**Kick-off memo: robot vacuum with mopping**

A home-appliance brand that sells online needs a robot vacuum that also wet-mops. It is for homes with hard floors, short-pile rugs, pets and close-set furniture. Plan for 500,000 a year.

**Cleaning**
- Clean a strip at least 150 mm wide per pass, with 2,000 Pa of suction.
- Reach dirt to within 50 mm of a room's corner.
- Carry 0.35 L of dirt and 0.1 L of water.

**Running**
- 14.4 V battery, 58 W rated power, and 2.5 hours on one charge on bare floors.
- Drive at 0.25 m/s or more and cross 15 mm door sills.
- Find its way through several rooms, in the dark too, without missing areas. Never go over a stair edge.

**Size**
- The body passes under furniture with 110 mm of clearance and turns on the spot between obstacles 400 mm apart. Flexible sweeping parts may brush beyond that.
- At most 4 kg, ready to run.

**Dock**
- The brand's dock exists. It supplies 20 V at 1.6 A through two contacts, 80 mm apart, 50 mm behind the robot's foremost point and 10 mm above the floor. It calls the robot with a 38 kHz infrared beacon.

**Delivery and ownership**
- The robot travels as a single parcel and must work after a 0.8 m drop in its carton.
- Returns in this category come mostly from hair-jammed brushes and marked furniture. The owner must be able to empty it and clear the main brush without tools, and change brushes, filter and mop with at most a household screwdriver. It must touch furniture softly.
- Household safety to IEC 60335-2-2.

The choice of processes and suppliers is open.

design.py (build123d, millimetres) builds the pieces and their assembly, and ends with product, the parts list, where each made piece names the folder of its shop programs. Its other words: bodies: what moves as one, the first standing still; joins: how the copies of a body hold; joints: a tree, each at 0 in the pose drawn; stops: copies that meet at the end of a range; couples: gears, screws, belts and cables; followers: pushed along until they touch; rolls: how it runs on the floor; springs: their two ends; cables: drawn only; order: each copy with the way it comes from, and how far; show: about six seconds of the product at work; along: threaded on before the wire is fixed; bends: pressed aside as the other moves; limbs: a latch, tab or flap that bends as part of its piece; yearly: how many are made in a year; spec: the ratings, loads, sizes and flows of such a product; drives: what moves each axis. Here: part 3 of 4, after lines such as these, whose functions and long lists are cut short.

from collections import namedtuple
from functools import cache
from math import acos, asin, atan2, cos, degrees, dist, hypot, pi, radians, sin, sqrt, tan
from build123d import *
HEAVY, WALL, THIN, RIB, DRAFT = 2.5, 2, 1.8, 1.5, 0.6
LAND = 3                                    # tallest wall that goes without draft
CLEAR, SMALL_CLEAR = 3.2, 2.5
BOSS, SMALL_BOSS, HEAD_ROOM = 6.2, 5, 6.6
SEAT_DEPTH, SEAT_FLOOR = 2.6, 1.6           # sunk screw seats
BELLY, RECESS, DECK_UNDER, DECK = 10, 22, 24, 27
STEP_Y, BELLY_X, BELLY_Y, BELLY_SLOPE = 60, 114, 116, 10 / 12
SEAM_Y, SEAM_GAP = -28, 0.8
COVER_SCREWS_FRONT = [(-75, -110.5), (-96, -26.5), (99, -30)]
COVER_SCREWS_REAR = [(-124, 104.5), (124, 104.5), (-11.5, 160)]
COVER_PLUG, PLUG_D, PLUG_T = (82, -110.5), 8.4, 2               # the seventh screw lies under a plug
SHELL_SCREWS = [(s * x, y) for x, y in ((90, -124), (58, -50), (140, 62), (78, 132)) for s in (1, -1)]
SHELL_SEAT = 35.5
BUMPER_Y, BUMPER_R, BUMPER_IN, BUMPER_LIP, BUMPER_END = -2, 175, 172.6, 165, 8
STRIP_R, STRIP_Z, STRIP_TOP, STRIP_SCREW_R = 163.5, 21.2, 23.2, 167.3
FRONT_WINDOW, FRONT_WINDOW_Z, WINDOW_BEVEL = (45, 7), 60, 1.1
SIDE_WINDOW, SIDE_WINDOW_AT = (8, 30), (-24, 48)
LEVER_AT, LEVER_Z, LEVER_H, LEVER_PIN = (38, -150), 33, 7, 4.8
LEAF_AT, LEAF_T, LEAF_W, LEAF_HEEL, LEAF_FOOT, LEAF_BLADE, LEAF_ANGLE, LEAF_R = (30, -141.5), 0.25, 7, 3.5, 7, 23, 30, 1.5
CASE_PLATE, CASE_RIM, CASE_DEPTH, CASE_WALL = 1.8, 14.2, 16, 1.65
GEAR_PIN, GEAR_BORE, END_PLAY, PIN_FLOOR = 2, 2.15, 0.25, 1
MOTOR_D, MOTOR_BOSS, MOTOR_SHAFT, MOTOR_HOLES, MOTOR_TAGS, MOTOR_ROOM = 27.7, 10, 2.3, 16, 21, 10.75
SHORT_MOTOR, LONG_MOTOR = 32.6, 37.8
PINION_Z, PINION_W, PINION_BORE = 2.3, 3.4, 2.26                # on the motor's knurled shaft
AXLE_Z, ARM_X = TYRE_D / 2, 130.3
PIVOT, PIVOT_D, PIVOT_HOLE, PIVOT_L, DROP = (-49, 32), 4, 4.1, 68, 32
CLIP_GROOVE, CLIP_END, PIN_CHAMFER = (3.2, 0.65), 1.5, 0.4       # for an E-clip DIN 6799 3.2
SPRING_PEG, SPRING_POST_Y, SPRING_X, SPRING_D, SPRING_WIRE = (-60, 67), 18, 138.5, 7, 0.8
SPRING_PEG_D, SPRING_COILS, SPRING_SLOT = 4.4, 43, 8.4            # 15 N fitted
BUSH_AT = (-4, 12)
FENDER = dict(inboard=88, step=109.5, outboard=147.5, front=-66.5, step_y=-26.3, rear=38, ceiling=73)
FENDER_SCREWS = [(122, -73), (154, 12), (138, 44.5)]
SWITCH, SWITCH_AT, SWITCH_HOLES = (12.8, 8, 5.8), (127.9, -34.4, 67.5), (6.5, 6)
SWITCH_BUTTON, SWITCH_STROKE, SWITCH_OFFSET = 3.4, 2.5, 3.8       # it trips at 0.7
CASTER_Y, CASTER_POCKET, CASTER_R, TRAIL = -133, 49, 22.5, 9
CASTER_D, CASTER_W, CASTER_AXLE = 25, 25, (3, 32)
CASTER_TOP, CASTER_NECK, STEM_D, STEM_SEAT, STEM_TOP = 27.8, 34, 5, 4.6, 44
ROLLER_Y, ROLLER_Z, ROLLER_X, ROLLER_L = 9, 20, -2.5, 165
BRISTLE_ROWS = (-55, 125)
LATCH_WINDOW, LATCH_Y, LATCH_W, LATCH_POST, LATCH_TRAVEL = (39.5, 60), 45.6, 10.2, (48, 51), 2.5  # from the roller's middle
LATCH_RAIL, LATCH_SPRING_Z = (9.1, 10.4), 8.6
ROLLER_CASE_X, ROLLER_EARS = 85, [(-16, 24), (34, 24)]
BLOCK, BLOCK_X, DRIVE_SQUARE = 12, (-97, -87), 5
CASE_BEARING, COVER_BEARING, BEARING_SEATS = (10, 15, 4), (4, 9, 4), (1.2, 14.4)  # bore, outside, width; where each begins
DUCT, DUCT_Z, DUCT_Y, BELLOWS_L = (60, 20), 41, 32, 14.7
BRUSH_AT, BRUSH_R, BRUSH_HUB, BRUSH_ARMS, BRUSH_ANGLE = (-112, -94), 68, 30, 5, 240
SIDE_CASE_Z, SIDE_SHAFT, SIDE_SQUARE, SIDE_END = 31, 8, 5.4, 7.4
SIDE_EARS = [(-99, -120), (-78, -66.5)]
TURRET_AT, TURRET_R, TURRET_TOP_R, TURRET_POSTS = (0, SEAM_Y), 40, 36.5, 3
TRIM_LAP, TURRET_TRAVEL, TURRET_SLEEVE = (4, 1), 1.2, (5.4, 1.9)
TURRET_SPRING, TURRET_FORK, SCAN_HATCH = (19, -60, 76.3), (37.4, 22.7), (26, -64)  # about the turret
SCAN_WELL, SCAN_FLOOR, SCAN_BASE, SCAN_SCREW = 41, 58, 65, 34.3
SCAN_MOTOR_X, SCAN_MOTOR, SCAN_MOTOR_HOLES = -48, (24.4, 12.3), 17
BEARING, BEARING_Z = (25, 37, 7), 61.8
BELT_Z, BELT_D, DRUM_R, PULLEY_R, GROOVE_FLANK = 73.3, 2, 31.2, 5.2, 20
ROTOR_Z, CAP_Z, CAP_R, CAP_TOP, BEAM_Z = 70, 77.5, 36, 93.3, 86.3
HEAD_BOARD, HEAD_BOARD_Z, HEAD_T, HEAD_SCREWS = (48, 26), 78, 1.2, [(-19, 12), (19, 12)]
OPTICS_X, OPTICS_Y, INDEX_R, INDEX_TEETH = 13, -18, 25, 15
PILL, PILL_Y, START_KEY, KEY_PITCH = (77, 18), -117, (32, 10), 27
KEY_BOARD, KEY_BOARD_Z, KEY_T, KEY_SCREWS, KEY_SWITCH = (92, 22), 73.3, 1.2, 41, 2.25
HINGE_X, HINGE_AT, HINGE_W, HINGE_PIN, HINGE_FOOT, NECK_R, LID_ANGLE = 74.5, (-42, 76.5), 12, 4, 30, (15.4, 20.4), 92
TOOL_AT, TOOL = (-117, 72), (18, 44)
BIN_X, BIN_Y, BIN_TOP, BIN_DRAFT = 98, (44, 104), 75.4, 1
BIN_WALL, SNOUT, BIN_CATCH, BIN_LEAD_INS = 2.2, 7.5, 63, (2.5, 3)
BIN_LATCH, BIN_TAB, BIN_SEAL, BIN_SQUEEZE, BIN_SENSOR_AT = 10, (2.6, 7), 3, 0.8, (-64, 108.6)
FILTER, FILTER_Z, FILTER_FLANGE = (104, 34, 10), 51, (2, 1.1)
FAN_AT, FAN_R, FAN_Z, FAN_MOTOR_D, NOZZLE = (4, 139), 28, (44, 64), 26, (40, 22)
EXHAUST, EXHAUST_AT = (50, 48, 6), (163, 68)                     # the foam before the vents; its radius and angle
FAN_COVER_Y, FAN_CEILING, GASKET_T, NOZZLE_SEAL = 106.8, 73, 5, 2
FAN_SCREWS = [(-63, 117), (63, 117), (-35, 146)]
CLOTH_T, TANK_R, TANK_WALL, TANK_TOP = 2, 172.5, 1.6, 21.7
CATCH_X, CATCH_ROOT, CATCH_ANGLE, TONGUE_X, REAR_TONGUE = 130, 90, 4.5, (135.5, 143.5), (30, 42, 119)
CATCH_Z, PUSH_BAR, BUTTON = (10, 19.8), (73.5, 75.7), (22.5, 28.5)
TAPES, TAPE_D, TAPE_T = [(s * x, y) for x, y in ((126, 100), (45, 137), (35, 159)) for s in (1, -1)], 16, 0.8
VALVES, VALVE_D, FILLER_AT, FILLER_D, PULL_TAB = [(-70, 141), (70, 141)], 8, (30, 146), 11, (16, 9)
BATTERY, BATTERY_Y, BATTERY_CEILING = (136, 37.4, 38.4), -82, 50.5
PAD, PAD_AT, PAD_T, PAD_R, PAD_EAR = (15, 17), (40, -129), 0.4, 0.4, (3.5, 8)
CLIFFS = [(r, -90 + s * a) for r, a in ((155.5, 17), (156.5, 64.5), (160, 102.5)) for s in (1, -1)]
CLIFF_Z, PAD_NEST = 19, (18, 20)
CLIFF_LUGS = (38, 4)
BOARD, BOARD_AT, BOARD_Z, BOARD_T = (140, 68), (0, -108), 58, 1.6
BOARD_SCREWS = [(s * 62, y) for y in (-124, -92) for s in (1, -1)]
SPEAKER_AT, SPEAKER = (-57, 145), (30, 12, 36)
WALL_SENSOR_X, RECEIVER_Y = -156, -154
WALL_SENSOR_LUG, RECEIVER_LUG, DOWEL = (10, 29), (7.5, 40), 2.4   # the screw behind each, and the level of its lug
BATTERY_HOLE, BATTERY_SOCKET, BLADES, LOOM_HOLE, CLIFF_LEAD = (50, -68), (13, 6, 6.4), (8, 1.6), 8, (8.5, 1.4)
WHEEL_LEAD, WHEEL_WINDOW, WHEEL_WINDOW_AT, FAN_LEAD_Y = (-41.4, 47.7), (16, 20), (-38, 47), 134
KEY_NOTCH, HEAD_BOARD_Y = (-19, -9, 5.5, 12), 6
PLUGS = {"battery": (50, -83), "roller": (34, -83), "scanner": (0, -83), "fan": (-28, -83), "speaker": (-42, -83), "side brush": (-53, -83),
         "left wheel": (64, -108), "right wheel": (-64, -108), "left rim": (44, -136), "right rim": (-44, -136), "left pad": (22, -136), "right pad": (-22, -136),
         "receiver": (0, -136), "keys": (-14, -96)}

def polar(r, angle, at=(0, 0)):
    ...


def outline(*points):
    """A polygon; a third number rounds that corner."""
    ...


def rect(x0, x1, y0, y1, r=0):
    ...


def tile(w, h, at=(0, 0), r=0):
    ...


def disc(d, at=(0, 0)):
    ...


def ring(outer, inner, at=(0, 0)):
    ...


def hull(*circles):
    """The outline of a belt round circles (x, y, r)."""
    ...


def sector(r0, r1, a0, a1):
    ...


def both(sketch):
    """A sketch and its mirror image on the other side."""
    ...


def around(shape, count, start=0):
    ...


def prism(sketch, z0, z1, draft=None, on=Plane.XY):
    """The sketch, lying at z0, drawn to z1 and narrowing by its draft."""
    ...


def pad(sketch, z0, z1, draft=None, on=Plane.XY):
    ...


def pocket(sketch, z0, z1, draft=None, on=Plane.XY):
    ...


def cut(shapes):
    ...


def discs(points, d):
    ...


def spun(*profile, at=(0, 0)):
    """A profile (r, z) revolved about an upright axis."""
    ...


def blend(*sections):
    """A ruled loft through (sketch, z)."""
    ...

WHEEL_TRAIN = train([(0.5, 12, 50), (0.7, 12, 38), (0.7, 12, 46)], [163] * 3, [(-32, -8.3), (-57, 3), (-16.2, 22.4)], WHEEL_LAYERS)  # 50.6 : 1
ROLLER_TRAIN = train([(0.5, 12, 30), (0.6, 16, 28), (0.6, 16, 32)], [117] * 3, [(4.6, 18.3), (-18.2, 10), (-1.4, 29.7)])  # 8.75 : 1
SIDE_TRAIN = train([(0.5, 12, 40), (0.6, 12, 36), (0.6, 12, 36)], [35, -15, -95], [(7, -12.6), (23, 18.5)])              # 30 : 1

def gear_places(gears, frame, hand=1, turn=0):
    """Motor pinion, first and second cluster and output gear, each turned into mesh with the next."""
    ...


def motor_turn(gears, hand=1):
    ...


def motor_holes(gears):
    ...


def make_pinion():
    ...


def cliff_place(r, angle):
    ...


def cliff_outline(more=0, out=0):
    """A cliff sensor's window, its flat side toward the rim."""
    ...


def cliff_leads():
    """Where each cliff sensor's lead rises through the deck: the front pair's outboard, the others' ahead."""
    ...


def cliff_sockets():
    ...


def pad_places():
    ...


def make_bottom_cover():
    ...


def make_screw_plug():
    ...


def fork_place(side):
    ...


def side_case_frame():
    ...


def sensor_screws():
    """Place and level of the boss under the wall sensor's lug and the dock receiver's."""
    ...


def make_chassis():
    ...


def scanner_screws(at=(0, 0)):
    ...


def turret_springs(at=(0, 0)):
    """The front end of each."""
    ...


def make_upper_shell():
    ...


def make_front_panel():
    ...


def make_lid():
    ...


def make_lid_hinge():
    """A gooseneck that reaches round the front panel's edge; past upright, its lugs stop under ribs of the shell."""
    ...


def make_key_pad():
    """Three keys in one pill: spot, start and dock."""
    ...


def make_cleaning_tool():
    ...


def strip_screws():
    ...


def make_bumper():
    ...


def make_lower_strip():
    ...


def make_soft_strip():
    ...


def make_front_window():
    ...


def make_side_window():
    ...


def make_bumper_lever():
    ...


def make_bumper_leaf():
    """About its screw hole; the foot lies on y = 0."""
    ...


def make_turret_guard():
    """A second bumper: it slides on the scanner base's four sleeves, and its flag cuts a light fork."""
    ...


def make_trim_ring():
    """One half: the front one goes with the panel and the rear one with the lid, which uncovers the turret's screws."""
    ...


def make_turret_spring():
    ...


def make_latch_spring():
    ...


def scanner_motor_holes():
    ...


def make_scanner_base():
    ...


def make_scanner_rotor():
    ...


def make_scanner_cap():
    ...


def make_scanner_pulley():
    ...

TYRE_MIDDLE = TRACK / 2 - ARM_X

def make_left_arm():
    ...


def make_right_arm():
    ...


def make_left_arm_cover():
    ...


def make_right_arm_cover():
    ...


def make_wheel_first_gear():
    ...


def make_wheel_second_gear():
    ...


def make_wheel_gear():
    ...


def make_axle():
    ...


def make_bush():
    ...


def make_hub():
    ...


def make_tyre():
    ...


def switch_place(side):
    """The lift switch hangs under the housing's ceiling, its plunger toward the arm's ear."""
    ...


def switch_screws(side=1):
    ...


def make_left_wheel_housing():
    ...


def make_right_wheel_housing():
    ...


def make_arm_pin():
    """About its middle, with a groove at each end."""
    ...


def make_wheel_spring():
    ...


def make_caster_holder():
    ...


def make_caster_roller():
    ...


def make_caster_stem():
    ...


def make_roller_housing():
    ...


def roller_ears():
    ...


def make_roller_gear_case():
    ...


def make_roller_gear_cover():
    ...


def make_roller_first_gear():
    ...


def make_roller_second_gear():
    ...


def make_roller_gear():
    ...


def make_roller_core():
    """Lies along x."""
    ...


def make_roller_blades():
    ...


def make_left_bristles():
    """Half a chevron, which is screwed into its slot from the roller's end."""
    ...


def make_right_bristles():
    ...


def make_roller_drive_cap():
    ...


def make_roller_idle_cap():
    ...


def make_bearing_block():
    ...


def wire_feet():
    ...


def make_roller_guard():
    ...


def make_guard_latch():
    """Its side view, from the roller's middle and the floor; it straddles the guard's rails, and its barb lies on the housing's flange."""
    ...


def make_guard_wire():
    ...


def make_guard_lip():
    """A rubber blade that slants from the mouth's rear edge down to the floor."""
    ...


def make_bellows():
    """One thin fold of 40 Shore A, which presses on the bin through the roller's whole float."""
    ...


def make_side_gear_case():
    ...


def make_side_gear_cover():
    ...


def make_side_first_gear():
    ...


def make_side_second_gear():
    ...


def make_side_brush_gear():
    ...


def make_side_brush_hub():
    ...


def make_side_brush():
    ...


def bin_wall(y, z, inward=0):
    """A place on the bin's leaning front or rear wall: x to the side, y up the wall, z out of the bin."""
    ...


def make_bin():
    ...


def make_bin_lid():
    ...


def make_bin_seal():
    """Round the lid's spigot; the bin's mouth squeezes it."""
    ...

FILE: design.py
def make_bin_flap():
    with BuildPart() as flap:
        pad(tile(DUCT[0] + 3, DUCT[1] + 4.8, (0, 1), 3), 0, 0.5)
    return flap.part


def fan_cover_plan(t=0):
    x = FAN_AT[0]
    return outline((-58 + t, FAN_COVER_Y + t, 3 - t), (58 - t, FAN_COVER_Y + t, 3 - t), (58 - t, 119 - t / 2, 3), (x + 34 - t, 129 - t / 2, 3), (x + 34 - t, 159 - t / 2, 3), (x + 12, 170 - t, 6),
                   (-16 + t / 3, 170 - t, 6), (x - 34 + t, 158 - t / 2, 3), (x - 34 + t, 129 - t / 2, 3), (-58 + t, 119 - t / 2, 3))


def fan_cover_body():
    return prism(fan_cover_plan(), DECK, FAN_CEILING + THIN)


def make_fan_cover():
    foot = DECK + 7
    with BuildPart() as cover:
        add(fan_cover_body())
        # three feet, each a step in the wall that stands on a boss of the chassis
        feet = [hull((x, y, 4.6), (x - 7 * (1 if x > 0 else -1), y, 4.6)) for x, y in FAN_SCREWS]
        pad(feet, DECK, foot + WALL)
        pocket(fan_cover_plan(THIN), DECK, FAN_CEILING)
        pocket(discs(FAN_SCREWS, BOSS + 0.3), DECK, foot)
        pocket(discs(FAN_SCREWS, CLEAR), foot, foot + WALL)
        pocket(tile(FILTER[0] - 2, FILTER[1] - 2, (0, FILTER_Z), 3), -FAN_COVER_Y, -FAN_COVER_Y - 3, on=Plane.XZ)
        pocket(tile(6, NOZZLE[1] + 1.4 * NOZZLE_SEAL, (FAN_AT[0] + 33, FAN_AT[1] + 6)), DECK, FAN_Z[1] - 1 + 0.7 * NOZZLE_SEAL)
        pad([Pos(*FAN_AT) * f for f in around(rect(18, 25, -0.8, 0.8), 4, 45)], FAN_CEILING, FAN_Z[1] + 2.2)
        pocket(tile(6, 3.4, (FAN_AT[0] - 33, FAN_LEAD_Y)), DECK, DECK + 1.6)
    return cover.part


def make_fan_mount():
    with BuildPart() as mount:
        pad(disc(FAN_MOTOR_D + 4.2), 0, 9, 1)
        pocket(disc(FAN_MOTOR_D * 0.975), 9, 2)
    return mount.part


def make_fan_pad():
    with BuildPart() as foam:
        pad(ring(50, 36), 0, 3)
    return foam.part


def make_filter_gasket():
    with BuildPart() as foam:
        pad(tile(FILTER[0] + 11, FILTER[1] + 7, r=5) - tile(FILTER[0] - 2, FILTER[1] - 2, r=3), 0, GASKET_T, 0)
    return foam.part


def make_nozzle_seal():
    """Fills the fan cover's slot round and under the blower's nozzle."""
    half, (low, high) = NOZZLE[1] / 2, FAN_Z
    with BuildPart() as foam:
        pad(rect(-half - NOZZLE_SEAL, half + NOZZLE_SEAL, DECK, high - 1 + NOZZLE_SEAL, 0.5) - rect(-half, half, low + 1, high - 1), 0, 3)
    return foam.part


def make_exhaust_foam():
    """It stands before the vents, so that the air spreads over its whole face."""
    with BuildPart() as foam:
        pad(tile(*EXHAUST[:2], r=1), 0, EXHAUST[2], 0)
    return foam.part


# Water tank

TANK_FRONT, TANK_BAY = STEP_Y + 0.8, BELLY_Y + (RECESS - BELLY) * BELLY_SLOPE + 0.6

# each leading face has a ramp that lifts it over a sill: from and to across, its foot and its length
TANK_RAMPS = [(-90, 90, TANK_BAY, 18), *((*sorted((s * a, s * b)), CATCH_ROOT, 13.5) for a, b in ((116.5, CATCH_X - 6), (CATCH_X - 1.9, 145)) for s in (1, -1))]


def tank_plan(t=0, r=TANK_R):
    """A crescent round the belly."""
    inner = BELLY_X + 1 + t
    half = [(200, CATCH_ROOT + t), (inner, CATCH_ROOT + t, 1), (inner, TANK_BAY + t, 24 + t)]
    return disc(2 * (r - t)) & outline(*half, *((-p[0], *p[1:]) for p in half[::-1]), (-200, 200), (200, 200))


def tank_ramps(room=False):
    """The ramps, whose feet also shield the cloth's edge; or the room above them."""
    rim, tip, solids = TANK_TOP - TANK_WALL, BELLY - 0.3, []
    for x0, x1, y, length in TANK_RAMPS:
        plate = outline((y + 1, CLOTH_T), (y, CLOTH_T), (y, 0.8), (y - length, tip - 0.9), (y - length, tip), (y - 0.83 * length, tip), (y - 0.3, 3), (y - 0.05, rim), (y + 1, rim))
        above = outline((y + 0.5, 2.3), (y - 0.5, 2.3), (y - length, tip - 0.4), (y - length, rim), (y + 0.5, rim))
        solids.append(prism(above if room else plate, x0 - 1, x1 + 1, 0, Plane.YZ) & prism(rect(x0, x1, y - 30, y + 10), rim, 0))
    return solids


def make_tank():
    rim, (low, high), back, face = TANK_TOP - TANK_WALL, CATCH_Z, CATCH_X - 4.9, CATCH_X - 3.1
    blade = outline((back, CATCH_ROOT + 1), (back, 62), (face - 0.3, 62), (face + 1.4, 65.8), (face + 1.4, 67), (face, 67), (face, CATCH_ROOT + 1))
    bar = rect(face - 1, 170, *PUSH_BAR) & disc(2 * TANK_R - 2)
    with BuildPart() as tank:
        pad(tank_plan(), rim, CLOTH_T)
        add(tank_ramps())
        # each catch has a bar to a button in the rim, and a rib that it meets before it is overbent
        pad(both(blade + bar + sector(TANK_R - 2, TANK_R - 0.2, *BUTTON)), high, low)
        add([rib & room for rib, room in zip(prism(both(rect(back - 3, back - 1.5, PUSH_BAR[1] + 2, CATCH_ROOT + 0.4)), CLOTH_T, high), tank_ramps(True)[1:3])])
        pocket(tank_plan(TANK_WALL), rim, CLOTH_T + TANK_WALL)
        pad(discs(VALVES, VALVE_D + 3), CLOTH_T + TANK_WALL, CLOTH_T + 4)
        pocket(discs(VALVES, 0.9 * VALVE_D), CLOTH_T + 4, CLOTH_T, -DRAFT)
    return tank.part


def make_tank_top():
    rim, (x, y), (reach, width), seat = TANK_TOP - TANK_WALL, FILLER_AT, PULL_TAB, TANK_TOP - 2
    horn = disc(2 * TANK_R) & outline((CATCH_X + 5, TANK_FRONT), (180, TANK_FRONT), (180, CATCH_ROOT + 2), (BELLY_X + 5, CATCH_ROOT + 2), (BELLY_X + 5, PUSH_BAR[0]), (CATCH_X + 5, PUSH_BAR[0]))
    dish = (x + reach + 3, y)
    with BuildPart() as top:
        pad(tank_plan() + both(horn) + both(rect(*TONGUE_X, STEP_Y - 7, TANK_FRONT + 3, 1.5)) + both(rect(*REAR_TONGUE, 130, 1.5)), rim, TANK_TOP)
        pad(tank_plan(TANK_WALL + 0.15) - tank_plan(TANK_WALL + 1.3), rim, rim - 1.5)
        # the plug's seat, and a dish for the finger that lifts its tab
        pad(hull((x, y, FILLER_D / 2 + 4.2), (*dish, width + 0.7)), rim, seat - 1.8, DRAFT)
        pad(disc(2 * width + 1, dish), seat - 1.8, seat - 4.4, DRAFT)
        pocket(hull((x, y, FILLER_D / 2 + 2.7), (*dish, width - 1)), TANK_TOP, seat, DRAFT)
        pocket(disc(2 * width - 2.4, dish), seat, seat - 2.8, DRAFT)
        pocket(disc(FILLER_D, FILLER_AT), seat - 1.8, seat)
    return top.part


def make_tank_plug():
    """Its bead snaps under the tank's top, and a tab pulls it out; its vent is so fine that water stays in it."""
    r = FILLER_D / 2
    with BuildPart() as plug:
        add(spun((0.4, 1.6), (r + 2.2, 1.6, 0.5), (r + 2.2, 0), (r + 0.3, 0), (r + 0.3, -1.9), (r + 0.6, -2.3), (r - 0.6, -4), (r - 1.8, -4), (r - 1.7, 0), (0.4, 0)))
        pad(rect(r, PULL_TAB[0], -PULL_TAB[1] / 2, PULL_TAB[1] / 2, 2), 0, 1.6)
    return plug.part


def make_cloth():
    with BuildPart() as cloth:
        pad(tank_plan(0, TANK_R + 1), 0, CLOTH_T)
    return cloth.part


# Sensors, contacts and boards

def make_cliff_housing():
    height = DECK_UNDER - CLIFF_Z
    with BuildPart() as housing:
        pad(cliff_outline() + tile(*CLIFF_LUGS, (0, 1.5)), height, RECESS - CLIFF_Z)
        pad(cliff_outline(), RECESS - CLIFF_Z, 0, 2)
        pocket(outline((-13.8, 3.8, 0.5), (-13.8, -3.8, 6.8), (13.8, -3.8, 6.8), (13.8, 3.8, 0.5)), height, 1.2)
        pad(tile(1.4, 8.4), 1.2, 4)
        pocket(tile(1.2, 12), 0, 0.4)
    return housing.part


PAD_RISE = BELLY + WALL - (BELLY - 0.2)


def make_charging_pad():
    """A hat section: the face stands through the cover, the ears lie behind it."""
    w, t, r = PAD[0] / 2, PAD_T, PAD_R
    half = [(w, 0, r + t), (w, PAD_RISE, r), (w + PAD_EAR[0], PAD_RISE), (w + PAD_EAR[0], PAD_RISE + t), (w - t, PAD_RISE + t, r + t), (w - t, t, r)]
    section = outline(*half, *((-p[0], *p[1:]) for p in half[::-1]))
    with BuildPart() as contact:
        pad(section, -PAD[1] / 2, PAD[1] / 2, 0, Plane.XZ)
        add(prism(tile(2 * (w - t - r), PAD[1]) + tile(40, PAD_EAR[1]), -1, 5, 0), mode=Mode.INTERSECT)
    return contact.part


def board(size, screws, hole, thickness, notch=None):
    with BuildPart() as pcb:
        pad(tile(*size, r=2) - discs(screws, hole), 0, thickness)
        if notch:
            pocket(notch, 0, thickness)
    return pcb.part


def board_holes():
    return [(x - BOARD_AT[0], y - BOARD_AT[1]) for x, y in BOARD_SCREWS]


def make_main_board():
    return board(BOARD, board_holes(), CLEAR, BOARD_T)


def make_key_board():
    return board(KEY_BOARD, [(s * KEY_SCREWS, 0) for s in (1, -1)], SMALL_CLEAR, KEY_T, rect(*KEY_NOTCH, 1))


def make_scanner_board():
    return board(HEAD_BOARD, [(x, y - HEAD_BOARD_Y) for x, y in HEAD_SCREWS], SMALL_CLEAR, HEAD_T)


# Bought parts

def motor_can(length):
    r = MOTOR_D / 2
    add(spun((1.2, CASE_PLATE), (MOTOR_BOSS / 2, CASE_PLATE), (MOTOR_BOSS / 2, 0), (r, 0, 1.2), (r, -length, 0.6), (5, -length), (5, -length - 2), (1.2, -length - 2)))
    pocket(discs([(s * MOTOR_HOLES / 2, 0) for s in (1, -1)], 2.5), 0, -4, 0)
    pocket([tile(8, 3, (0, s * r)) for s in (1, -1)], -length + 4, -length + 7)
    pad([tile(0.6, 2.8, (s * MOTOR_TAGS / 2, 0)) for s in (1, -1)], -length, -length - 2.5)


def make_motor(length):
    with BuildPart() as motor:
        motor_can(length)
    return motor.part


def make_roller_motor():
    """With a keyed socket on its end cap."""
    with BuildPart() as motor:
        motor_can(LONG_MOTOR)
        pad(tile(8, 6, (0, 9)), -LONG_MOTOR, -LONG_MOTOR - 3.8, 0)
    return motor.part


def make_wheel_motor():
    with BuildPart() as motor:
        motor_can(SHORT_MOTOR)
        pad(ring(26, 2.4), -SHORT_MOTOR - 2, -SHORT_MOTOR - 3.2)
        pad([tile(4, 3, (0, 9.5)), tile(9, 4, (0, -10))], -SHORT_MOTOR - 3.2, -SHORT_MOTOR - 6.2)
    return motor.part


def make_motor_shaft(length, magnet=False):
    with BuildPart() as rotor:
        pad(disc(MOTOR_SHAFT), PINION_Z + PINION_W, -length - (6.5 if magnet else 2), 0)
        if magnet:
            pad(disc(14), -length - 3.8, -length - 6.3)
    return rotor.part


def make_scanner_motor():
    d, length = SCAN_MOTOR
    with BuildPart() as motor:
        add(spun((1.05, 1.6), (3.1, 1.6), (3.1, 0), (d / 2, 0, 0.6), (d / 2, -length, 0.6), (0, -length), (0, -length + 2), (1.05, -length + 2)))
        pocket(discs([(0, s * SCAN_MOTOR_HOLES / 2) for s in (1, -1)], 2), 0, -3.5, 0)
    return motor.part


def make_pin(d, length):
    with BuildPart() as pin:
        add(spun((0, 0), (0.4 * d, 0), (d / 2, d / 10), (d / 2, length - d / 10), (0.4 * d, length), (0, length)))
    return pin.part


def make_tube(outer, inner, length):
    with BuildPart() as tube:
        pad(ring(outer, inner) if inner else disc(outer), 0, length, 0)
    return tube.part


def cross_recess(top, size):
    cut([blend((tile(w, h), top), (tile(w * 0.3 if w > h else w, h * 0.3 if h > w else h), top - size * 0.4)) for w, h in ((size, size / 4), (size / 4, size))])


def make_pan_screw(d, length, head, high, tip):
    with BuildPart() as screw:
        add(spun((0, -length), (d / 10 if tip > 1 else d * 0.38, -length), (d / 2, tip - length), (d / 2, 0), (head / 2, 0), (head / 2, high * 0.58), (head * 0.33, high), (0, high)))
        cross_recess(high, head * 0.58)
    return screw.part


def make_flat_screw():
    with BuildPart() as screw:
        add(spun((0, -8), (0.3, -8), (1.1, -6.4), (1.1, -1.1), (2.2, 0), (0, 0)))
        cross_recess(0, 2.4)
    return screw.part


def make_clip():
    with BuildPart() as clip:
        pad(ring(7, CLIP_GROOVE[0]) - rect(0, 4, -1.4, 1.4), 0, 0.6)
    return clip.part


def make_belt():
    path = hull((0, 0, DRUM_R), (SCAN_MOTOR_X, 0, PULLEY_R)).outer_wire()
    with BuildPart() as belt:
        sweep(Plane(path @ 0, z_dir=path % 0) * disc(BELT_D), path)
    return belt.part


def make_optics():
    """Laser diode, lens and line sensor in their holder."""
    with BuildPart() as optics:
        pad(rect(-OPTICS_X - 5, OPTICS_X + 6, -23, -9, 1), HEAD_BOARD_Z + 2, BEAM_Z + 4.8, 0)
        pad([disc(6, (-OPTICS_X, BEAM_Z)), disc(8, (OPTICS_X, BEAM_Z))], 23, 28, 0, Plane.XZ)
        pocket(both(disc(DOWEL + 0.05, (OPTICS_X, OPTICS_Y))), HEAD_BOARD_Z + 2, HEAD_BOARD_Z + 5)
    return optics.part


def make_fork(w, d, h, gap, base):
    with BuildPart() as fork:
        pad(tile(w, d), 0, h, 0)
        pocket(tile(gap, d), h, base, 0)
    return fork.part


def make_lift_switch():
    w, d, t = SWITCH
    with BuildPart() as switch:
        pad(rect(-w / 2, w / 2, 0, d), -t / 2, t / 2, 0)
        pocket(tile(1.8, 2 * SWITCH_STROKE + 3, (SWITCH_OFFSET, 0)), -0.9, 0.9)
        pad([rect(x - 0.4, x + 0.4, d, d + 3) for x in (-5, 0, 5)], -0.5, 0.5)
        pocket([disc(2.35, (s * SWITCH_HOLES[0] / 2, SWITCH_HOLES[1])) for s in (1, -1)], -t / 2, t / 2, 0)
    return switch.part


def make_switch_plunger():
    with BuildPart() as plunger:
        pad(rect(SWITCH_OFFSET - 0.8, SWITCH_OFFSET + 0.8, -SWITCH_BUTTON, 1.5, 0.3), -0.8, 0.8)
    return plunger.part


def make_cliff_sensor():
    with BuildPart() as sensor:
        pad(outline((-13.6, 3.6, 0.5), (-13.6, -3.6, 6.6), (13.6, -3.6, 6.6), (13.6, 3.6, 0.5)), 4, 5)
        pad(discs([(s * 6, 0) for s in (1, -1)], 4.6), 4, 1.4)
        pad(tile(5.4, 3.4, (0, -CLIFF_LEAD[1])), 5, 7.4)
    return sensor.part


def sensor_foot(lug, dowels, floor):
    """A lug for one screw, and holes for two dowels."""
    y, z = lug
    pad(rect(-3, 3, 0, y + 3, 1) - disc(SMALL_CLEAR, (0, y)), z, z + WALL)
    pocket(discs(dowels, DOWEL + 0.1), floor, floor + LAND)


def make_wall_sensor():
    with BuildPart() as sensor:
        pad(tile(9, 12, r=1), DECK, SIDE_WINDOW_AT[1] + 15, 0)
        pad([disc(5.5, (0, SIDE_WINDOW_AT[1] + s * 9)) for s in (1, -1)], -4.5, -7, on=Plane.YZ)
        sensor_foot(WALL_SENSOR_LUG, [(0, s * 3) for s in (1, -1)], DECK)
    return sensor.part


def make_dock_receiver():
    with BuildPart() as receiver:
        pad(tile(22, 6, r=1), CASTER_NECK + 0.1 + WALL, FRONT_WINDOW_Z + 5, 0)
        pad([disc(5, (s * 6, FRONT_WINDOW_Z)) for s in (1, -1)], 3, 6, on=Plane.XZ)
        sensor_foot(RECEIVER_LUG, [(s * 7, 0) for s in (1, -1)], CASTER_NECK + 0.1 + WALL)
    return receiver.part


def make_speaker():
    w, d, h = SPEAKER
    with BuildPart() as speaker:
        pad(tile(w, d, r=2), 0, h, 0)
        pocket(ring(24, 10, (0, h - 15)), -d / 2, -d / 2 + 1.5, on=Plane.XZ)
    return speaker.part


def make_battery():
    w, d, h = BATTERY
    with BuildPart() as pack:
        pad(rect(-d / 2, d / 2, 0, h, 9), -w / 2, w / 2, 0, Plane.YZ)
        pad(tile(*BLADES, (BATTERY_HOLE[0], BATTERY_HOLE[1] - BATTERY_Y)), h - 4, h + 4.6, 0)
    return pack.part


def make_battery_socket():
    """Snaps into the bay's ceiling, so that the pack plugs in from below; z = 0 is the ceiling."""
    w, d, h = BATTERY_SOCKET
    arm = outline((w / 2 - 0.7, h), (w / 2 - 0.7, -0.8), (w / 2, -0.8), (w / 2 + 0.5, -0.15), (w / 2 + 0.5, 0), (w / 2, 0), (w / 2, h))
    with BuildPart() as socket:
        pad(tile(w, d), 0, h, 0)
        pad(tile(w - 4, d + 2), WALL, WALL + 1)
        pocket([tile(BLADES[0] + 0.1, BLADES[1] + 0.1), *both(tile(1.5, d, (w / 2 - 0.75, 0)))], 0, h - 1.2, 0)
        pad(both(arm), 0.4, -1.6, 0, Plane.XZ)
    return socket.part


def make_filter():
    (w, h, depth), (flange, t) = FILTER, FILTER_FLANGE
    bead = outline((h / 2 - 0.5, -BIN_WALL - 0.05), (h / 2 + 0.6, -BIN_WALL - 0.05), (h / 2 + 0.6, -BIN_WALL - 0.4), (h / 2 - 0.5, -BIN_WALL - 3))
    with BuildPart() as cartridge:
        pad(tile(w, h, r=3), 0, -depth, 0)
        pad(tile(w + 2 * flange, h + 2 * flange, r=4), 0, -t)
        pad(both(bead), -10, 10, 0, Plane.YZ)
        pleats = [outline((x - 1.7, 0.1), (x + 1.7, 0.1), (x, -depth + 3)) for x in range(-48, 49, 4)]
        pocket(pleats, -h / 2 + 2, h / 2 - 2, 0, Plane.XZ)
    return cartridge.part


def make_bin_sensor():
    with BuildPart() as sensor:
        pad(tile(7, 2.4), 0, 16, 0)
    return sensor.part


def make_blower():
    low, high = FAN_Z
    reach, side = NOZZLE
    with BuildPart() as blower:
        pad(disc(2 * FAN_R), low, high, 0)
        pad(rect(0, reach, 6 - side / 2, 6 + side / 2), low + 1, high - 1, 0)
        pad(disc(FAN_MOTOR_D), DECK + 2, low, 0)
        pocket([disc(2 * FAN_R - 3)], low + 1.5, high - 1.5, 0)
        pocket(rect(0, reach, 7.5 - side / 2, 4.5 + side / 2), low + 2.5, high - 2.5, 0)
        pocket(disc(26), high, high - 1.5)
        pocket(disc(4.1), low + 1.5, DECK + 6, 0)
    return blower.part


def make_impeller():
    low, high = FAN_Z
    with BuildPart() as impeller:
        pad(disc(4), DECK + 6.1, low + 9, 0)
        pad(disc(46), low + 2.5, low + 3.7)
        pad(around(Location((16.5, 0, 0), 35) * tile(12, 0.9), 9), low + 3.7, high - 3.7, 0)
        pad(ring(46, 25), high - 3.7, high - 2.5)
    return impeller.part


# Places

SIDES = (1, -1)
HOME, FLIP = Location(), Rot(180, 0, 0)


def facing(origin, way):
    """A place whose z looks along an axis, with y up."""
    return Plane(origin, x_dir=(-way[1], way[0], 0), z_dir=way).location


def at_level(points, z, turn=HOME):
    return [Location((*p, z)) * turn for p in points]


ARM_FRAMES = [facing((s * ARM_X, 0, AXLE_Z), (s, 0, 0)) for s in SIDES]
ROLLER_FRAME = facing((ROLLER_CASE_X, ROLLER_Y, ROLLER_Z), (1, 0, 0))
GEARBOXES = [(WHEEL_TRAIN, ARM_FRAMES[0], 1), (WHEEL_TRAIN, ARM_FRAMES[1], -1), (ROLLER_TRAIN, ROLLER_FRAME, 1), (SIDE_TRAIN, side_case_frame(), 1)]
GEARS = [gear_places(*box, turn) for box, turn in zip(GEARBOXES, (0, 0, 0, -BRUSH_ANGLE))]
MOTORS = [frame * Location((hand * gears.shafts[0][0], gears.shafts[0][1], 0), motor_turn(gears, hand)) for gears, frame, hand in GEARBOXES]
BUMPER_AT, TURRET, ROLLER_AT = Location((0, BUMPER_Y, 0)), Location((*TURRET_AT, 0)), Location((ROLLER_X, ROLLER_Y, ROLLER_Z))
HEAD = TURRET * Rot(0, 0, 180)
BRUSH_PLACE, CASTER_AT = Location((*BRUSH_AT, 0), BRUSH_ANGLE), Location((0, CASTER_Y, 0))
FLAP_PLACE = bin_wall(BIN_Y[0], DUCT_Z, SNOUT + 0.5).location
LEVERS = [(s * LEVER_AT[0], LEVER_AT[1]) for s in SIDES]
LEVER_TOP, SLEEVE_TOP = LEVER_Z + LEVER_H / 2 + 0.2, SCAN_BASE + THIN + TURRET_SLEEVE[1]
LATCH_SPRINGS = [(ROLLER_X + s * LATCH_WINDOW[0], LATCH_Y, LATCH_SPRING_Z) for s in SIDES]


def in_gearbox(k, points, z):
    _, frame, hand = GEARBOXES[k]
    return [frame * Location((hand * x, y, z)) for x, y in points]


SCREWS = {
    "Screw": {
        "cover": at_level(COVER_SCREWS_FRONT, BELLY + SEAT_DEPTH, FLIP) + at_level(COVER_SCREWS_REAR, RECESS + SEAT_DEPTH, FLIP) + at_level([COVER_PLUG], BELLY + PLUG_T + SEAT_DEPTH, FLIP),
        "shell": at_level(SHELL_SCREWS, SHELL_SEAT + SEAT_FLOOR),
        "fenders": at_level([(s * x, y) for s in SIDES for x, y in FENDER_SCREWS], DECK + WALL),
        "side drive": at_level(SIDE_EARS, SIDE_CASE_Z),
        "fan": at_level(FAN_SCREWS, DECK + 7 + WALL),
        "board": at_level(BOARD_SCREWS, BOARD_Z + BOARD_T),
    },
    "Brush screw": {"brush": at_level([BRUSH_AT], SIDE_END - 1.4, FLIP)},
    "Turret screw": {"turret": at_level(scanner_screws(TURRET_AT), SLEEVE_TOP + 0.5)},
    "Small screw": {
        "levers": at_level(LEVERS, LEVER_TOP + 0.5),
        "keys": at_level([(s * KEY_SCREWS, PILL_Y) for s in SIDES], KEY_BOARD_Z + KEY_T),
        "head": [HEAD * p for p in at_level(HEAD_SCREWS, HEAD_BOARD_Z + HEAD_T)],
        "roller case": in_gearbox(2, roller_ears(), CASE_PLATE),
        **{name: at_level([p], z + WALL) for name, (p, z) in zip(("wall sensor", "receiver"), sensor_screws())},
    },
    "Leaf screw": {"leaves": [facing((s * LEAF_AT[0], LEAF_AT[1] - LEAF_T, LEVER_Z), (0, -1, 0)) for s in SIDES]},
    "Flat screw": {
        "strip": [BUMPER_AT * p for p in at_level(strip_screws(), STRIP_Z, FLIP)],
        **{f"gear cover {k}": in_gearbox(k, GEARBOXES[k][0].screws, CASE_DEPTH) for k in range(4)},
    },
    "Motor screw": {f"motor {k}": in_gearbox(k, motor_holes(GEARBOXES[k][0]), CASE_PLATE) for k in range(4)},
    "Scanner motor screw": {"scanner motor": [TURRET * p for p in at_level(scanner_motor_holes(), SCAN_BASE + THIN)]},
    "Switch screw": {f"switch {k}": at_level(switch_screws(s), SWITCH_AT[2] - SWITCH[2] / 2, FLIP) for k, s in enumerate(SIDES)},
}


def places(kind):
    return [p for group in SCREWS[kind].values() for p in group]


def screws(*groups):
    """The names of the screws of these groups."""
    return [f"{kind}-{n + 1}" for kind in SCREWS for n, group in enumerate(g for g, ps in SCREWS[kind].items() for _ in ps) if group in groups]


def copies(places, piece):
    return [place * piece for place in places]


if __name__ == "__main__":
    wheels = [frame * Location((0, 0, TYRE_MIDDLE)) for frame in ARM_FRAMES]
    cliffs = [Pos(0, 0, CLIFF_Z) * cliff_place(r, a) for r, a in CLIFFS]
    turned_over = [Rot(0, 0, 0), Rot(0, 180, 0)]
    caster_axis = CASTER_AT * facing((0, TRAIL, CASTER_D / 2), (1, 0, 0))
    idle_end = ROLLER_AT * facing((-ROLLER_L / 2, 0, 0), (-1, 0, 0))
    arm_pins = [facing((s * (FENDER["inboard"] + FENDER["outboard"]) / 2, *PIVOT), (s, 0, 0)) for s in SIDES]
    bristle_rows = [ROLLER_AT * Rot(a, 0, 0) for a in BRISTLE_ROWS]
    block_place = facing((BLOCK_X[1], ROLLER_Y, ROLLER_Z), (-1, 0, 0))
    case_bearing, cover_bearing = (ROLLER_FRAME * Location((0, 0, z)) for z in BEARING_SEATS)
    assembly = Compound(children=[
        HOME * make_chassis(),  # Chassis-1
        HOME * make_bottom_cover(),  # Bottom cover-1
        Location((*COVER_PLUG, BELLY)) * make_screw_plug(),  # Screw plug-1
        HOME * make_upper_shell(),  # Upper shell-1
        HOME * make_front_panel(),  # Front panel-1
        HOME * make_lid(),  # Lid-1
        *copies([facing((s * HINGE_X, *HINGE_AT), (1, 0, 0)) for s in SIDES], make_lid_hinge()),  # Lid hinge
        Location((0, PILL_Y, 0)) * make_key_pad(),  # Key pad-1
        Location((0, PILL_Y, KEY_BOARD_Z)) * make_key_board(),  # Key board-1
        Location((*TOOL_AT, KEY_BOARD_Z)) * make_cleaning_tool(),  # Cleaning tool-1
        BUMPER_AT * make_bumper(),  # Bumper-1
        BUMPER_AT * make_lower_strip(),  # Lower strip-1
        BUMPER_AT * make_soft_strip(),  # Soft strip-1
        BUMPER_AT * facing((0, 0, FRONT_WINDOW_Z), (0, -1, 0)) * make_front_window(),  # Front window-1
        BUMPER_AT * facing((0, *SIDE_WINDOW_AT), (-1, 0, 0)) * make_side_window(),  # Side window-1
        *copies([Location((*p, LEVER_Z)) * t for p, t in zip(LEVERS, turned_over)], make_bumper_lever()),  # Bumper lever
        *copies([Location((s * LEAF_AT[0], LEAF_AT[1], LEVER_Z)) * t for s, t in zip(SIDES, turned_over)], make_bumper_leaf()),  # Bumper leaf
        *copies(at_level(LEVERS, LEVER_TOP), make_tube(6, 2.7, 0.5)),  # Washer
        *copies([fork_place(s) for s in SIDES], make_fork(12, 5, 12, 3.2, 2)),  # Bump fork
        TURRET * make_turret_guard(),  # Turret guard-1
        *copies([TURRET, HEAD], make_trim_ring()),  # Trim ring
        *copies([facing((*p, TURRET_SPRING[2]), (0, 1, 0)) for p in turret_springs(TURRET_AT)], make_turret_spring()),  # Turret spring
        *copies(at_level(scanner_screws(TURRET_AT), SLEEVE_TOP), make_tube(7, 3.2, 0.5)),  # Turret washer
        TURRET * make_scanner_base(),  # Scanner base-1
        HEAD * make_scanner_rotor(),  # Scanner rotor-1
        HEAD * make_scanner_cap(),  # Scanner cap-1
        HEAD * make_optics(),  # Scanner optics-1
        HEAD * Location((0, HEAD_BOARD_Y, HEAD_BOARD_Z)) * make_scanner_board(),  # Scanner board-1
        TURRET * Location((0, 0, BEARING_Z)) * make_tube(BEARING[1], 29, BEARING[2]),  # Scanner bearing outer-1
        TURRET * Location((0, 0, BEARING_Z)) * make_tube(28.8, BEARING[0], BEARING[2]),  # Scanner bearing inner-1
        TURRET * Location((0, 0, BEARING_Z - 0.6)) * make_tube(14, 5, 8),  # Stator coil-1
        TURRET * Location((0, 0, BEARING_Z + 1)) * make_tube(20.6, 15.4, 6),  # Rotor coil-1
        TURRET * Location((INDEX_R, 0, SCAN_BASE + THIN)) * make_fork(5, 3.4, 2.9, 2, 1),  # Index fork-1
        TURRET * Location((*TURRET_FORK, SCAN_BASE + THIN)) * make_fork(5, 3.4, 2.9, 2, 1),  # Turret fork-1
        TURRET * Location((SCAN_MOTOR_X, 0, SCAN_BASE)) * make_scanner_motor(),  # Scanner motor-1
        TURRET * Location((SCAN_MOTOR_X, 0, SCAN_BASE - 10.2)) * make_tube(2, 0, 20.8),  # Scanner motor shaft-1
        TURRET * Location((SCAN_MOTOR_X, 0, 0)) * make_scanner_pulley(),  # Scanner pulley-1
        TURRET * Location((0, 0, BELT_Z)) * make_belt(),  # Scanner belt-1
        HOME * make_left_wheel_housing(),  # Left wheel housing-1
        HOME * make_right_wheel_housing(),  # Right wheel housing-1
        ARM_FRAMES[0] * make_left_arm(),  # Left arm-1
        ARM_FRAMES[1] * make_right_arm(),  # Right arm-1
        ARM_FRAMES[0] * make_left_arm_cover(),  # Left arm cover-1
        ARM_FRAMES[1] * make_right_arm_cover(),  # Right arm cover-1
        *copies(MOTORS[:2], make_wheel_motor()),  # Wheel motor
        *copies(MOTORS[:2], make_motor_shaft(SHORT_MOTOR, magnet=True)),  # Wheel motor shaft
        *copies([g[0] * Location((0, 0, PINION_Z)) for g in GEARS], make_pinion()),  # Pinion
        *copies([g[1] for g in GEARS[:2]], make_wheel_first_gear()),  # Wheel first gear
        *copies([g[2] for g in GEARS[:2]], make_wheel_second_gear()),  # Wheel second gear
        *copies([g[3] for g in GEARS[:2]], make_wheel_gear()),  # Wheel gear
        *copies([p for k in range(4) for p in in_gearbox(k, GEARBOXES[k][0].shafts[1:3], PIN_FLOOR)], make_pin(GEAR_PIN, CASE_DEPTH - 2 * PIN_FLOOR)),  # Gear pin
        *copies(ARM_FRAMES, make_axle()),  # Axle
        *copies([frame * Location((0, 0, z)) for frame in ARM_FRAMES for z in BUSH_AT], make_bush()),  # Bush
        *copies(wheels, make_hub()),  # Hub
        *copies(wheels, make_tyre()),  # Tyre
        *copies(arm_pins, make_arm_pin()),  # Arm pin
        *copies([pin * Location((0, 0, s * (PIVOT_L / 2 - CLIP_END - CLIP_GROOVE[1] / 2) - 0.3), -90) for pin in arm_pins for s in SIDES], make_clip()),  # Clip
        *copies([facing((s * SPRING_X, SPRING_PEG[0] - SPRING_PEG_D / 2, SPRING_PEG[1]), (0, 1, 0)) for s in SIDES], make_wheel_spring()),  # Wheel spring
        *copies([switch_place(s) for s in SIDES], make_lift_switch()),  # Lift switch
        *copies([switch_place(s) for s in SIDES], make_switch_plunger()),  # Switch plunger
        CASTER_AT * make_caster_holder(),  # Caster holder-1
        CASTER_AT * make_caster_stem(),  # Caster stem-1
        caster_axis * make_caster_roller(),  # Caster roller-1
        caster_axis * Location((0, 0, -CASTER_AXLE[1] / 2)) * make_pin(*CASTER_AXLE),  # Caster axle-1
        HOME * make_roller_housing(),  # Roller housing-1
        ROLLER_FRAME * make_roller_gear_case(),  # Roller gear case-1
        ROLLER_FRAME * make_roller_gear_cover(),  # Roller gear cover-1
        MOTORS[2] * make_roller_motor(),  # Roller motor-1
        MOTORS[2] * make_motor_shaft(LONG_MOTOR),  # Roller motor shaft-1
        GEARS[2][1] * make_roller_first_gear(),  # Roller first gear-1
        GEARS[2][2] * make_roller_second_gear(),  # Roller second gear-1
        GEARS[2][3] * make_roller_gear(),  # Roller gear-1
        case_bearing * make_tube(CASE_BEARING[1], 11.6, CASE_BEARING[2]),  # Case bearing outer-1
        case_bearing * make_tube(11.4, CASE_BEARING[0], CASE_BEARING[2]),  # Case bearing inner-1
        cover_bearing * make_tube(COVER_BEARING[1], 5.8, COVER_BEARING[2]),  # Cover bearing outer-1
        cover_bearing * make_tube(5.6, COVER_BEARING[0], COVER_BEARING[2]),  # Cover bearing inner-1
        ROLLER_AT * make_roller_core(),  # Roller core-1
        ROLLER_AT * make_roller_blades(),  # Roller blades-1
        *copies(bristle_rows, make_left_bristles()),  # Left bristles
        *copies(bristle_rows, make_right_bristles()),  # Right bristles
        ROLLER_AT * facing((ROLLER_L / 2, 0, 0), (1, 0, 0)) * make_roller_drive_cap(),  # Roller drive cap-1
        idle_end * make_roller_idle_cap(),  # Roller idle cap-1
        idle_end * Location((0, 0, -6)) * make_pin(3, 14),  # Roller pin-1
        block_place * make_bearing_block(),  # Bearing block-1

        block_place * Location((0, 0, 2)) * make_tube(7, 4.5, 3),  # Roller bearing outer-1
        block_place * Location((0, 0, 2)) * make_tube(4.3, 3, 3),  # Roller bearing inner-1
        HOME * make_roller_guard(),  # Roller guard-1
        *copies([Location((x, 0, 0)) for x, _ in wire_feet()[::2]], make_guard_wire()),  # Guard wire
        HOME * make_guard_lip(),  # Guard lip-1
        *copies([facing((ROLLER_X, LATCH_Y, 0), (0, -s, 0)) for s in SIDES], make_guard_latch()),  # Guard latch
        *copies([facing(p, (s, 0, 0)) for s, p in zip(SIDES, LATCH_SPRINGS)], make_latch_spring()),  # Latch spring
        facing((0, DUCT_Y, DUCT_Z), (0, 1, 0)) * make_bellows(),  # Bellows-1
        side_case_frame() * make_side_gear_case(),  # Side gear case-1
        side_case_frame() * make_side_gear_cover(),  # Side gear cover-1
        MOTORS[3] * make_motor(SHORT_MOTOR),  # Side motor-1
        MOTORS[3] * make_motor_shaft(SHORT_MOTOR),  # Side motor shaft-1
        GEARS[3][1] * make_side_first_gear(),  # Side first gear-1
        GEARS[3][2] * make_side_second_gear(),  # Side second gear-1
        GEARS[3][3] * make_side_brush_gear(),  # Side brush gear-1
        BRUSH_PLACE * make_side_brush_hub(),  # Side brush hub-1
        BRUSH_PLACE * make_side_brush(),  # Side brush-1
        HOME * make_bin(),  # Bin-1
        HOME * make_bin_lid(),  # Bin lid-1
        Location((0, 0, BIN_TOP - BIN_SEAL)) * make_bin_seal(),  # Bin seal-1
        Location((*BIN_SENSOR_AT, DECK)) * make_bin_sensor(),  # Bin sensor-1
        FLAP_PLACE * make_bin_flap(),  # Bin flap-1
        bin_wall(BIN_Y[1], FILTER_Z).location * make_filter(),  # Filter-1
        HOME * make_fan_cover(),  # Fan cover-1
        Location((*FAN_AT, 0)) * make_blower(),  # Blower-1
        Location((*FAN_AT, 0)) * make_impeller(),  # Impeller-1
        Location((*FAN_AT, DECK)) * make_fan_mount(),  # Fan mount-1
        Location((*FAN_AT, FAN_Z[1])) * make_fan_pad(),  # Fan pad-1
        facing((0, FAN_COVER_Y + (FILTER_Z - DECK) * tan(radians(DRAFT)), FILTER_Z), (0, -1, 0)) * Rot(-DRAFT, 0, 0) * make_filter_gasket(),  # Filter gasket-1
        facing((*polar(*EXHAUST_AT), DECK + EXHAUST[1] / 2), (*polar(1, EXHAUST_AT[1]), 0)) * make_exhaust_foam(),  # Exhaust foam-1
        facing((FAN_AT[0] + 31.4, FAN_AT[1] + 6, 0), (1, 0, 0)) * make_nozzle_seal(),  # Nozzle seal-1
        HOME * make_tank(),  # Tank-1
        HOME * make_tank_top(),  # Tank top-1
        Location((*FILLER_AT, TANK_TOP - 2)) * make_tank_plug(),  # Tank plug-1
        *copies(at_level(VALVES, CLOTH_T), make_tube(VALVE_D, 0, 4)),  # Filter valve
        *copies(at_level(TAPES, CLOTH_T - TAPE_T), make_tube(TAPE_D, 0, TAPE_T)),  # Hook and loop
        HOME * make_cloth(),  # Cloth-1
        *copies(cliffs, make_cliff_housing()),  # Cliff housing
        *copies(cliffs, make_cliff_sensor()),  # Cliff sensor
        *copies(at_level(pad_places(), BELLY + WALL - PAD_RISE), make_charging_pad()),  # Charging pad
        Location((0, BATTERY_Y, BELLY + WALL)) * make_battery(),  # Battery-1
        Location((*BATTERY_HOLE, BATTERY_CEILING)) * make_battery_socket(),  # Battery socket-1
        Location((*BOARD_AT, BOARD_Z)) * make_main_board(),  # Main board-1
        Location((*SPEAKER_AT, DECK)) * make_speaker(),  # Speaker-1
        Location((WALL_SENSOR_X, SIDE_WINDOW_AT[0] + BUMPER_Y, 0)) * make_wall_sensor(),  # Wall sensor-1
        Location((0, RECEIVER_Y, 0)) * make_dock_receiver(),  # Dock receiver-1
        *copies(places("Screw"), make_pan_screw(2.9, 8, 5.5, 2.4, 2.3)),  # Screw
        *copies(places("Brush screw"), make_pan_screw(2.9, 8, 5.5, 2.4, 2.3)),  # Brush screw
        *copies(places("Turret screw"), make_pan_screw(2.9, 9.5, 5.5, 2.4, 2.3)),  # Turret screw
        *copies(places("Small screw"), make_pan_screw(2.2, 6.5, 4.2, 1.8, 1.8)),  # Small screw
        *copies(places("Leaf screw"), make_pan_screw(2.2, 4.5, 4.2, 1.8, 1.8)),  # Leaf screw
        *copies(places("Flat screw"), make_flat_screw()),  # Flat screw
        *copies(places("Motor screw"), make_pan_screw(2.5, 5, 5, 2.1, 0.3)),  # Motor screw
        *copies(places("Scanner motor screw"), make_pan_screw(2, 4, 4, 1.6, 0.25)),  # Scanner motor screw
        *copies(places("Switch screw"), make_pan_screw(2.2, 9.5, 4.2, 1.8, 1.8)),  # Switch screw
    ])


# Looms

def lead(d, *way, finish="black rubber"):
    """A flat lead of thickness d: straights between corners, which are rounded; a name gives the body that carries what follows."""
    corners, body = [], "frame"
    for item in way:
        if isinstance(item, str):
            body = item
        else:
            corners.append((body, Vector(item)))
    runs = [(b - a).normalized() for (_, a), (_, b) in zip(corners, corners[1:])]
    through = [(*corners[0], runs[0])]
    for (body, corner), before, after in zip(corners[1:], runs, runs[1:]):
        half, radius = radians(before.get_angle(after) / 2), 3.4 * d
        middle = corner + (after - before).normalized() * radius * (1 / cos(half) - 1)
        through += [(body, corner - before * radius * tan(half), before), (body, middle, (before + after).normalized()), (body, corner + after * radius * tan(half), after)]
    through.append((*corners[-1], runs[-1]))
    return {"d": d, "finish": finish, "through": [[body, [round(v, 2) for v in at], [round(v, 3) for v in way]] for body, at, way in through]}


def plug(name, high, aside=0, behind=0):
    """A lead's first corners: from its pin in a socket of the main board, up to the height at which it runs."""
    x, y = PLUGS[name][0] + aside, PLUGS[name][1] + behind
    return (x, y, BOARD_Z + BOARD_T), (x, y, high)


def handed(side, *corners):
    return [(side * x, y, z) for x, y, z in corners]


def over_the_front(name, aside, low):
    """From a socket of the front row over the board's edge and down."""
    x = PLUGS[name][0] + aside
    return *plug(name, 71, aside), (x, -146, 71), (x, -146, low)


def rim_loom(side):
    """Three cliff sensors and the bump fork of one side; the sensors' plugs hang down through the deck, and are pushed on from below."""
    name, k = ("left rim", 0) if side > 0 else ("right rim", 1)
    front, shoulder, rear = cliff_leads()[k::2]
    fork, low = (fork_place(side) * Pos(side * 4, 0, 12)).position, CLIFF_Z + 6.2
    ends = [((x, y, low), ((x + 2 * u) / 3, (y + 2 * v) / 3, low)) for (x, y), (u, v) in zip(cliff_leads()[k::2], cliff_sockets()[k::2])]

    def inside(z):
        return handed(side, (74, -135, z), (84, -114, z))

    def corner(z):
        return *inside(z), *handed(side, (128, -80, z), (147.4, -69.4, z), (151.6, -61.5, z), (153, -48, z))

    leads = [lead(1, *over_the_front(name, -side * 4.5, 44), (*front, 44), *ends[0]),
             lead(1, *over_the_front(name, -side * 1.5, 48), (fork.X, fork.Y, 48), fork),
             lead(1, *over_the_front(name, side * 1.5, 52), *inside(52), (*shoulder, 52), *ends[1]),
             lead(1, *over_the_front(name, side * 4.5, 53.5), *corner(53.5), *handed(side, (153, -32, 66), (153, -10, 66)), (*rear, 48), *ends[2])]
    if side < 0:
        y = SIDE_WINDOW_AT[0] + BUMPER_Y - 6
        leads.append(lead(1, *over_the_front("receiver", -4, 56.5), (-50, -146, 56.5), *corner(56.5), (WALL_SENSOR_X, y - 8, 56.5), (WALL_SENSOR_X, y, 56.5)))
    return leads


def battery_lead(d, aside, finish):
    x, y = BATTERY_HOLE[0] + 0.6 * aside, BATTERY_HOLE[1]
    return lead(d, *plug("battery", 70, aside), (x, y, 70), (x, y, BATTERY_CEILING + BATTERY_SOCKET[2]), finish=finish)


def dock_lead(pole, finish):
    """Each pad's lead has a plug of its own, which passes the hole above its nest."""
    x, y, z = -pole * PAD_AT[0], PAD_AT[1], 50
    return lead(1.2, *over_the_front("left pad" if x > 0 else "right pad", 0, z), (x, y, z), (x, y, BELLY + WALL - PAD_RISE + PAD_T), finish=finish)


def wheel_lead(side, pole, finish):
    name, shift = "left" if side > 0 else "right", -0.7 * pole
    x, (y, z) = 71 - shift, WHEEL_LEAD
    return lead(1.2, *plug(f"{name} wheel", 70.5 + shift, behind=4 - pole), *handed(side, (x, -97, 70.5 + shift), (x, -58, 70.5 + shift), (x, -58, 45 + shift), (x, y + 8, 45 + shift)),
                f"{name} arm", *handed(side, (80, y, z + shift), (ARM_X - SHORT_MOTOR - 6.2, y, z + shift)), finish=finish)


def lift_lead(side):
    """Beside the wheel's lead, through the same window, and along the housing's ceiling."""
    x, y, z = SWITCH_AT[0] - 5.4, SWITCH_AT[1] + SWITCH[1] + 1.5, SWITCH_AT[2]
    return lead(1, *plug("left wheel" if side > 0 else "right wheel", 68.5, behind=-6),
                *handed(side, (73.4, -104, 68.5), (73.4, -61, 68.5), (73.4, -61, 52), (73.4, -34, 52), (89.8, -34, 52), (89.8, -34, z), (110, -30, z), (116, y, z), (x, y, z)))


def into_the_well(aside, z):
    """From the scanner's socket through the slit in the well's wall."""
    return *plug("scanner", 71, aside), (aside, -73, 71), (aside, -73, z), (aside, -62, z)


def to_the_tail(name, aside, layer, end):
    """Round the scanner's motor, between the right wheel and the bin, and behind the bin to x = end."""
    x, z = -44 - 1.2 * layer, 51 + 1.2 * layer
    return *plug(name, z + 16, aside), (x, -72, z + 16), (x, -59.4, z + 16), (x, -59.4, z), (-64.4, -59.4, z), (-64.4, 15, z), (-105, 34, z), (-105, 118, z), (end, 126, z)


def fan_lead(pole, finish):
    x, y, low = -52 + pole, FAN_LEAD_Y - 0.7 * pole, DECK + 0.8
    motor = FAN_AT[0] - sqrt((FAN_MOTOR_D / 2) ** 2 - (FAN_AT[1] - y) ** 2)
    return lead(1.2, *to_the_tail("fan", 1.25 * pole - 2.5, (1 - pole) // 2, x), (x, 126, low), (-40, y, low), (-21, y, low), (-21, y, 40), (motor, y, 40), finish=finish)


def speaker_lead(pole, finish):
    x = SPEAKER_AT[0] - 6 + pole
    way = to_the_tail("speaker", pole, 2 + (1 - pole) // 2, x)
    return lead(1, *way, (x, SPEAKER_AT[1] - SPEAKER[1] / 2, way[-1][2]), finish=finish)


def bin_sensor_lead(pole, finish):
    x, y, way = BIN_SENSOR_AT[0] + pole, BIN_SENSOR_AT[1], to_the_tail("speaker", 3 + pole, 4 + (1 + pole) // 2, -80)
    return lead(1, *way[:-1], (x, 118, way[-1][2]), (x, y, way[-1][2]), (x, y, DECK + 16), finish=finish)


def terminal(motor, length, pole):
    return (MOTORS[motor] * Pos(pole * MOTOR_TAGS / 2, 0, -length - 2.5)).position


def roller_lead(pole, finish):
    """It sags on its way, for the housing's float, and enters the motor's socket from ahead."""
    (bend, socket), high = ((MOTORS[2] * Pos(x, 9 + 1.3 * pole, -LONG_MOTOR - 1.9)).position for x in (-9, -4)), 71 + pole * 0.8
    return lead(1.4, *plug("roller", high, -pole * 1.25), (socket.X, -73, high), (socket.X, -62, high), (socket.X, -45, high - 13), "roller float", bend, socket, finish=finish)


def side_brush_lead(pole, finish):
    tag, high = terminal(3, SHORT_MOTOR, pole), 72.5 + pole * 0.6
    return lead(1, *plug("side brush", high, pole), (tag.X, tag.Y, high), tag, finish=finish)


def scanner_leads(pole, finish):
    """To the scanner's motor and to the stator coil; in the head, from the rotor coil and to the optics."""
    top, z = HEAD_BOARD_Z + HEAD_T, SCAN_BASE - 2.6
    return (lead(1, *into_the_well(0.6 * pole - 5, z + 0.6 * pole), (-26, SEAM_Y - 14, z + 0.6 * pole), (SCAN_MOTOR_X + SCAN_MOTOR[0] / 2, SEAM_Y, z + 0.6 * pole), finish=finish),
            lead(1, *into_the_well(pole, 56)[:-1], (pole, SEAM_Y - 3.4, 56), (pole, SEAM_Y - 3.4, BEARING_Z - 0.6), finish=finish),
            lead(0.8, "scanner", (pole, SEAM_Y - 9, BEARING_Z + 7), (pole, SEAM_Y - 9, HEAD_BOARD_Z), finish="copper"),
            lead(0.5, "scanner", (2 - pole / 2, SEAM_Y + 9, BEAM_Z - 2), (2 - pole / 2, SEAM_Y + 3, BEAM_Z - 2), (2 - pole / 2, SEAM_Y + 3, top), finish=finish))


def fork_lead(aside, x, y):
    """Under the scanner's base to one of its two light forks."""
    z = SCAN_BASE - 3.6
    return lead(1, *into_the_well(aside, z), (x - 2, SEAM_Y - 18, z), (x, SEAM_Y + y, z), (x, SEAM_Y + y, SCAN_BASE + THIN))


def key_lead(pole, finish):
    x, y, low, high = sum(KEY_NOTCH[:2]) / 2 + 2 - pole / 2, PILL_Y + 8.5, 69 - pole / 2, KEY_BOARD_Z + 3.7
    return lead(0.7, *plug("keys", low, pole - 4), (x, y, low), (x, y, high), (x, PILL_Y + 2, high), (x, PILL_Y + 2, KEY_BOARD_Z + KEY_T), finish=finish)


POLES = ((-1, "red rubber"), (1, "black rubber"))
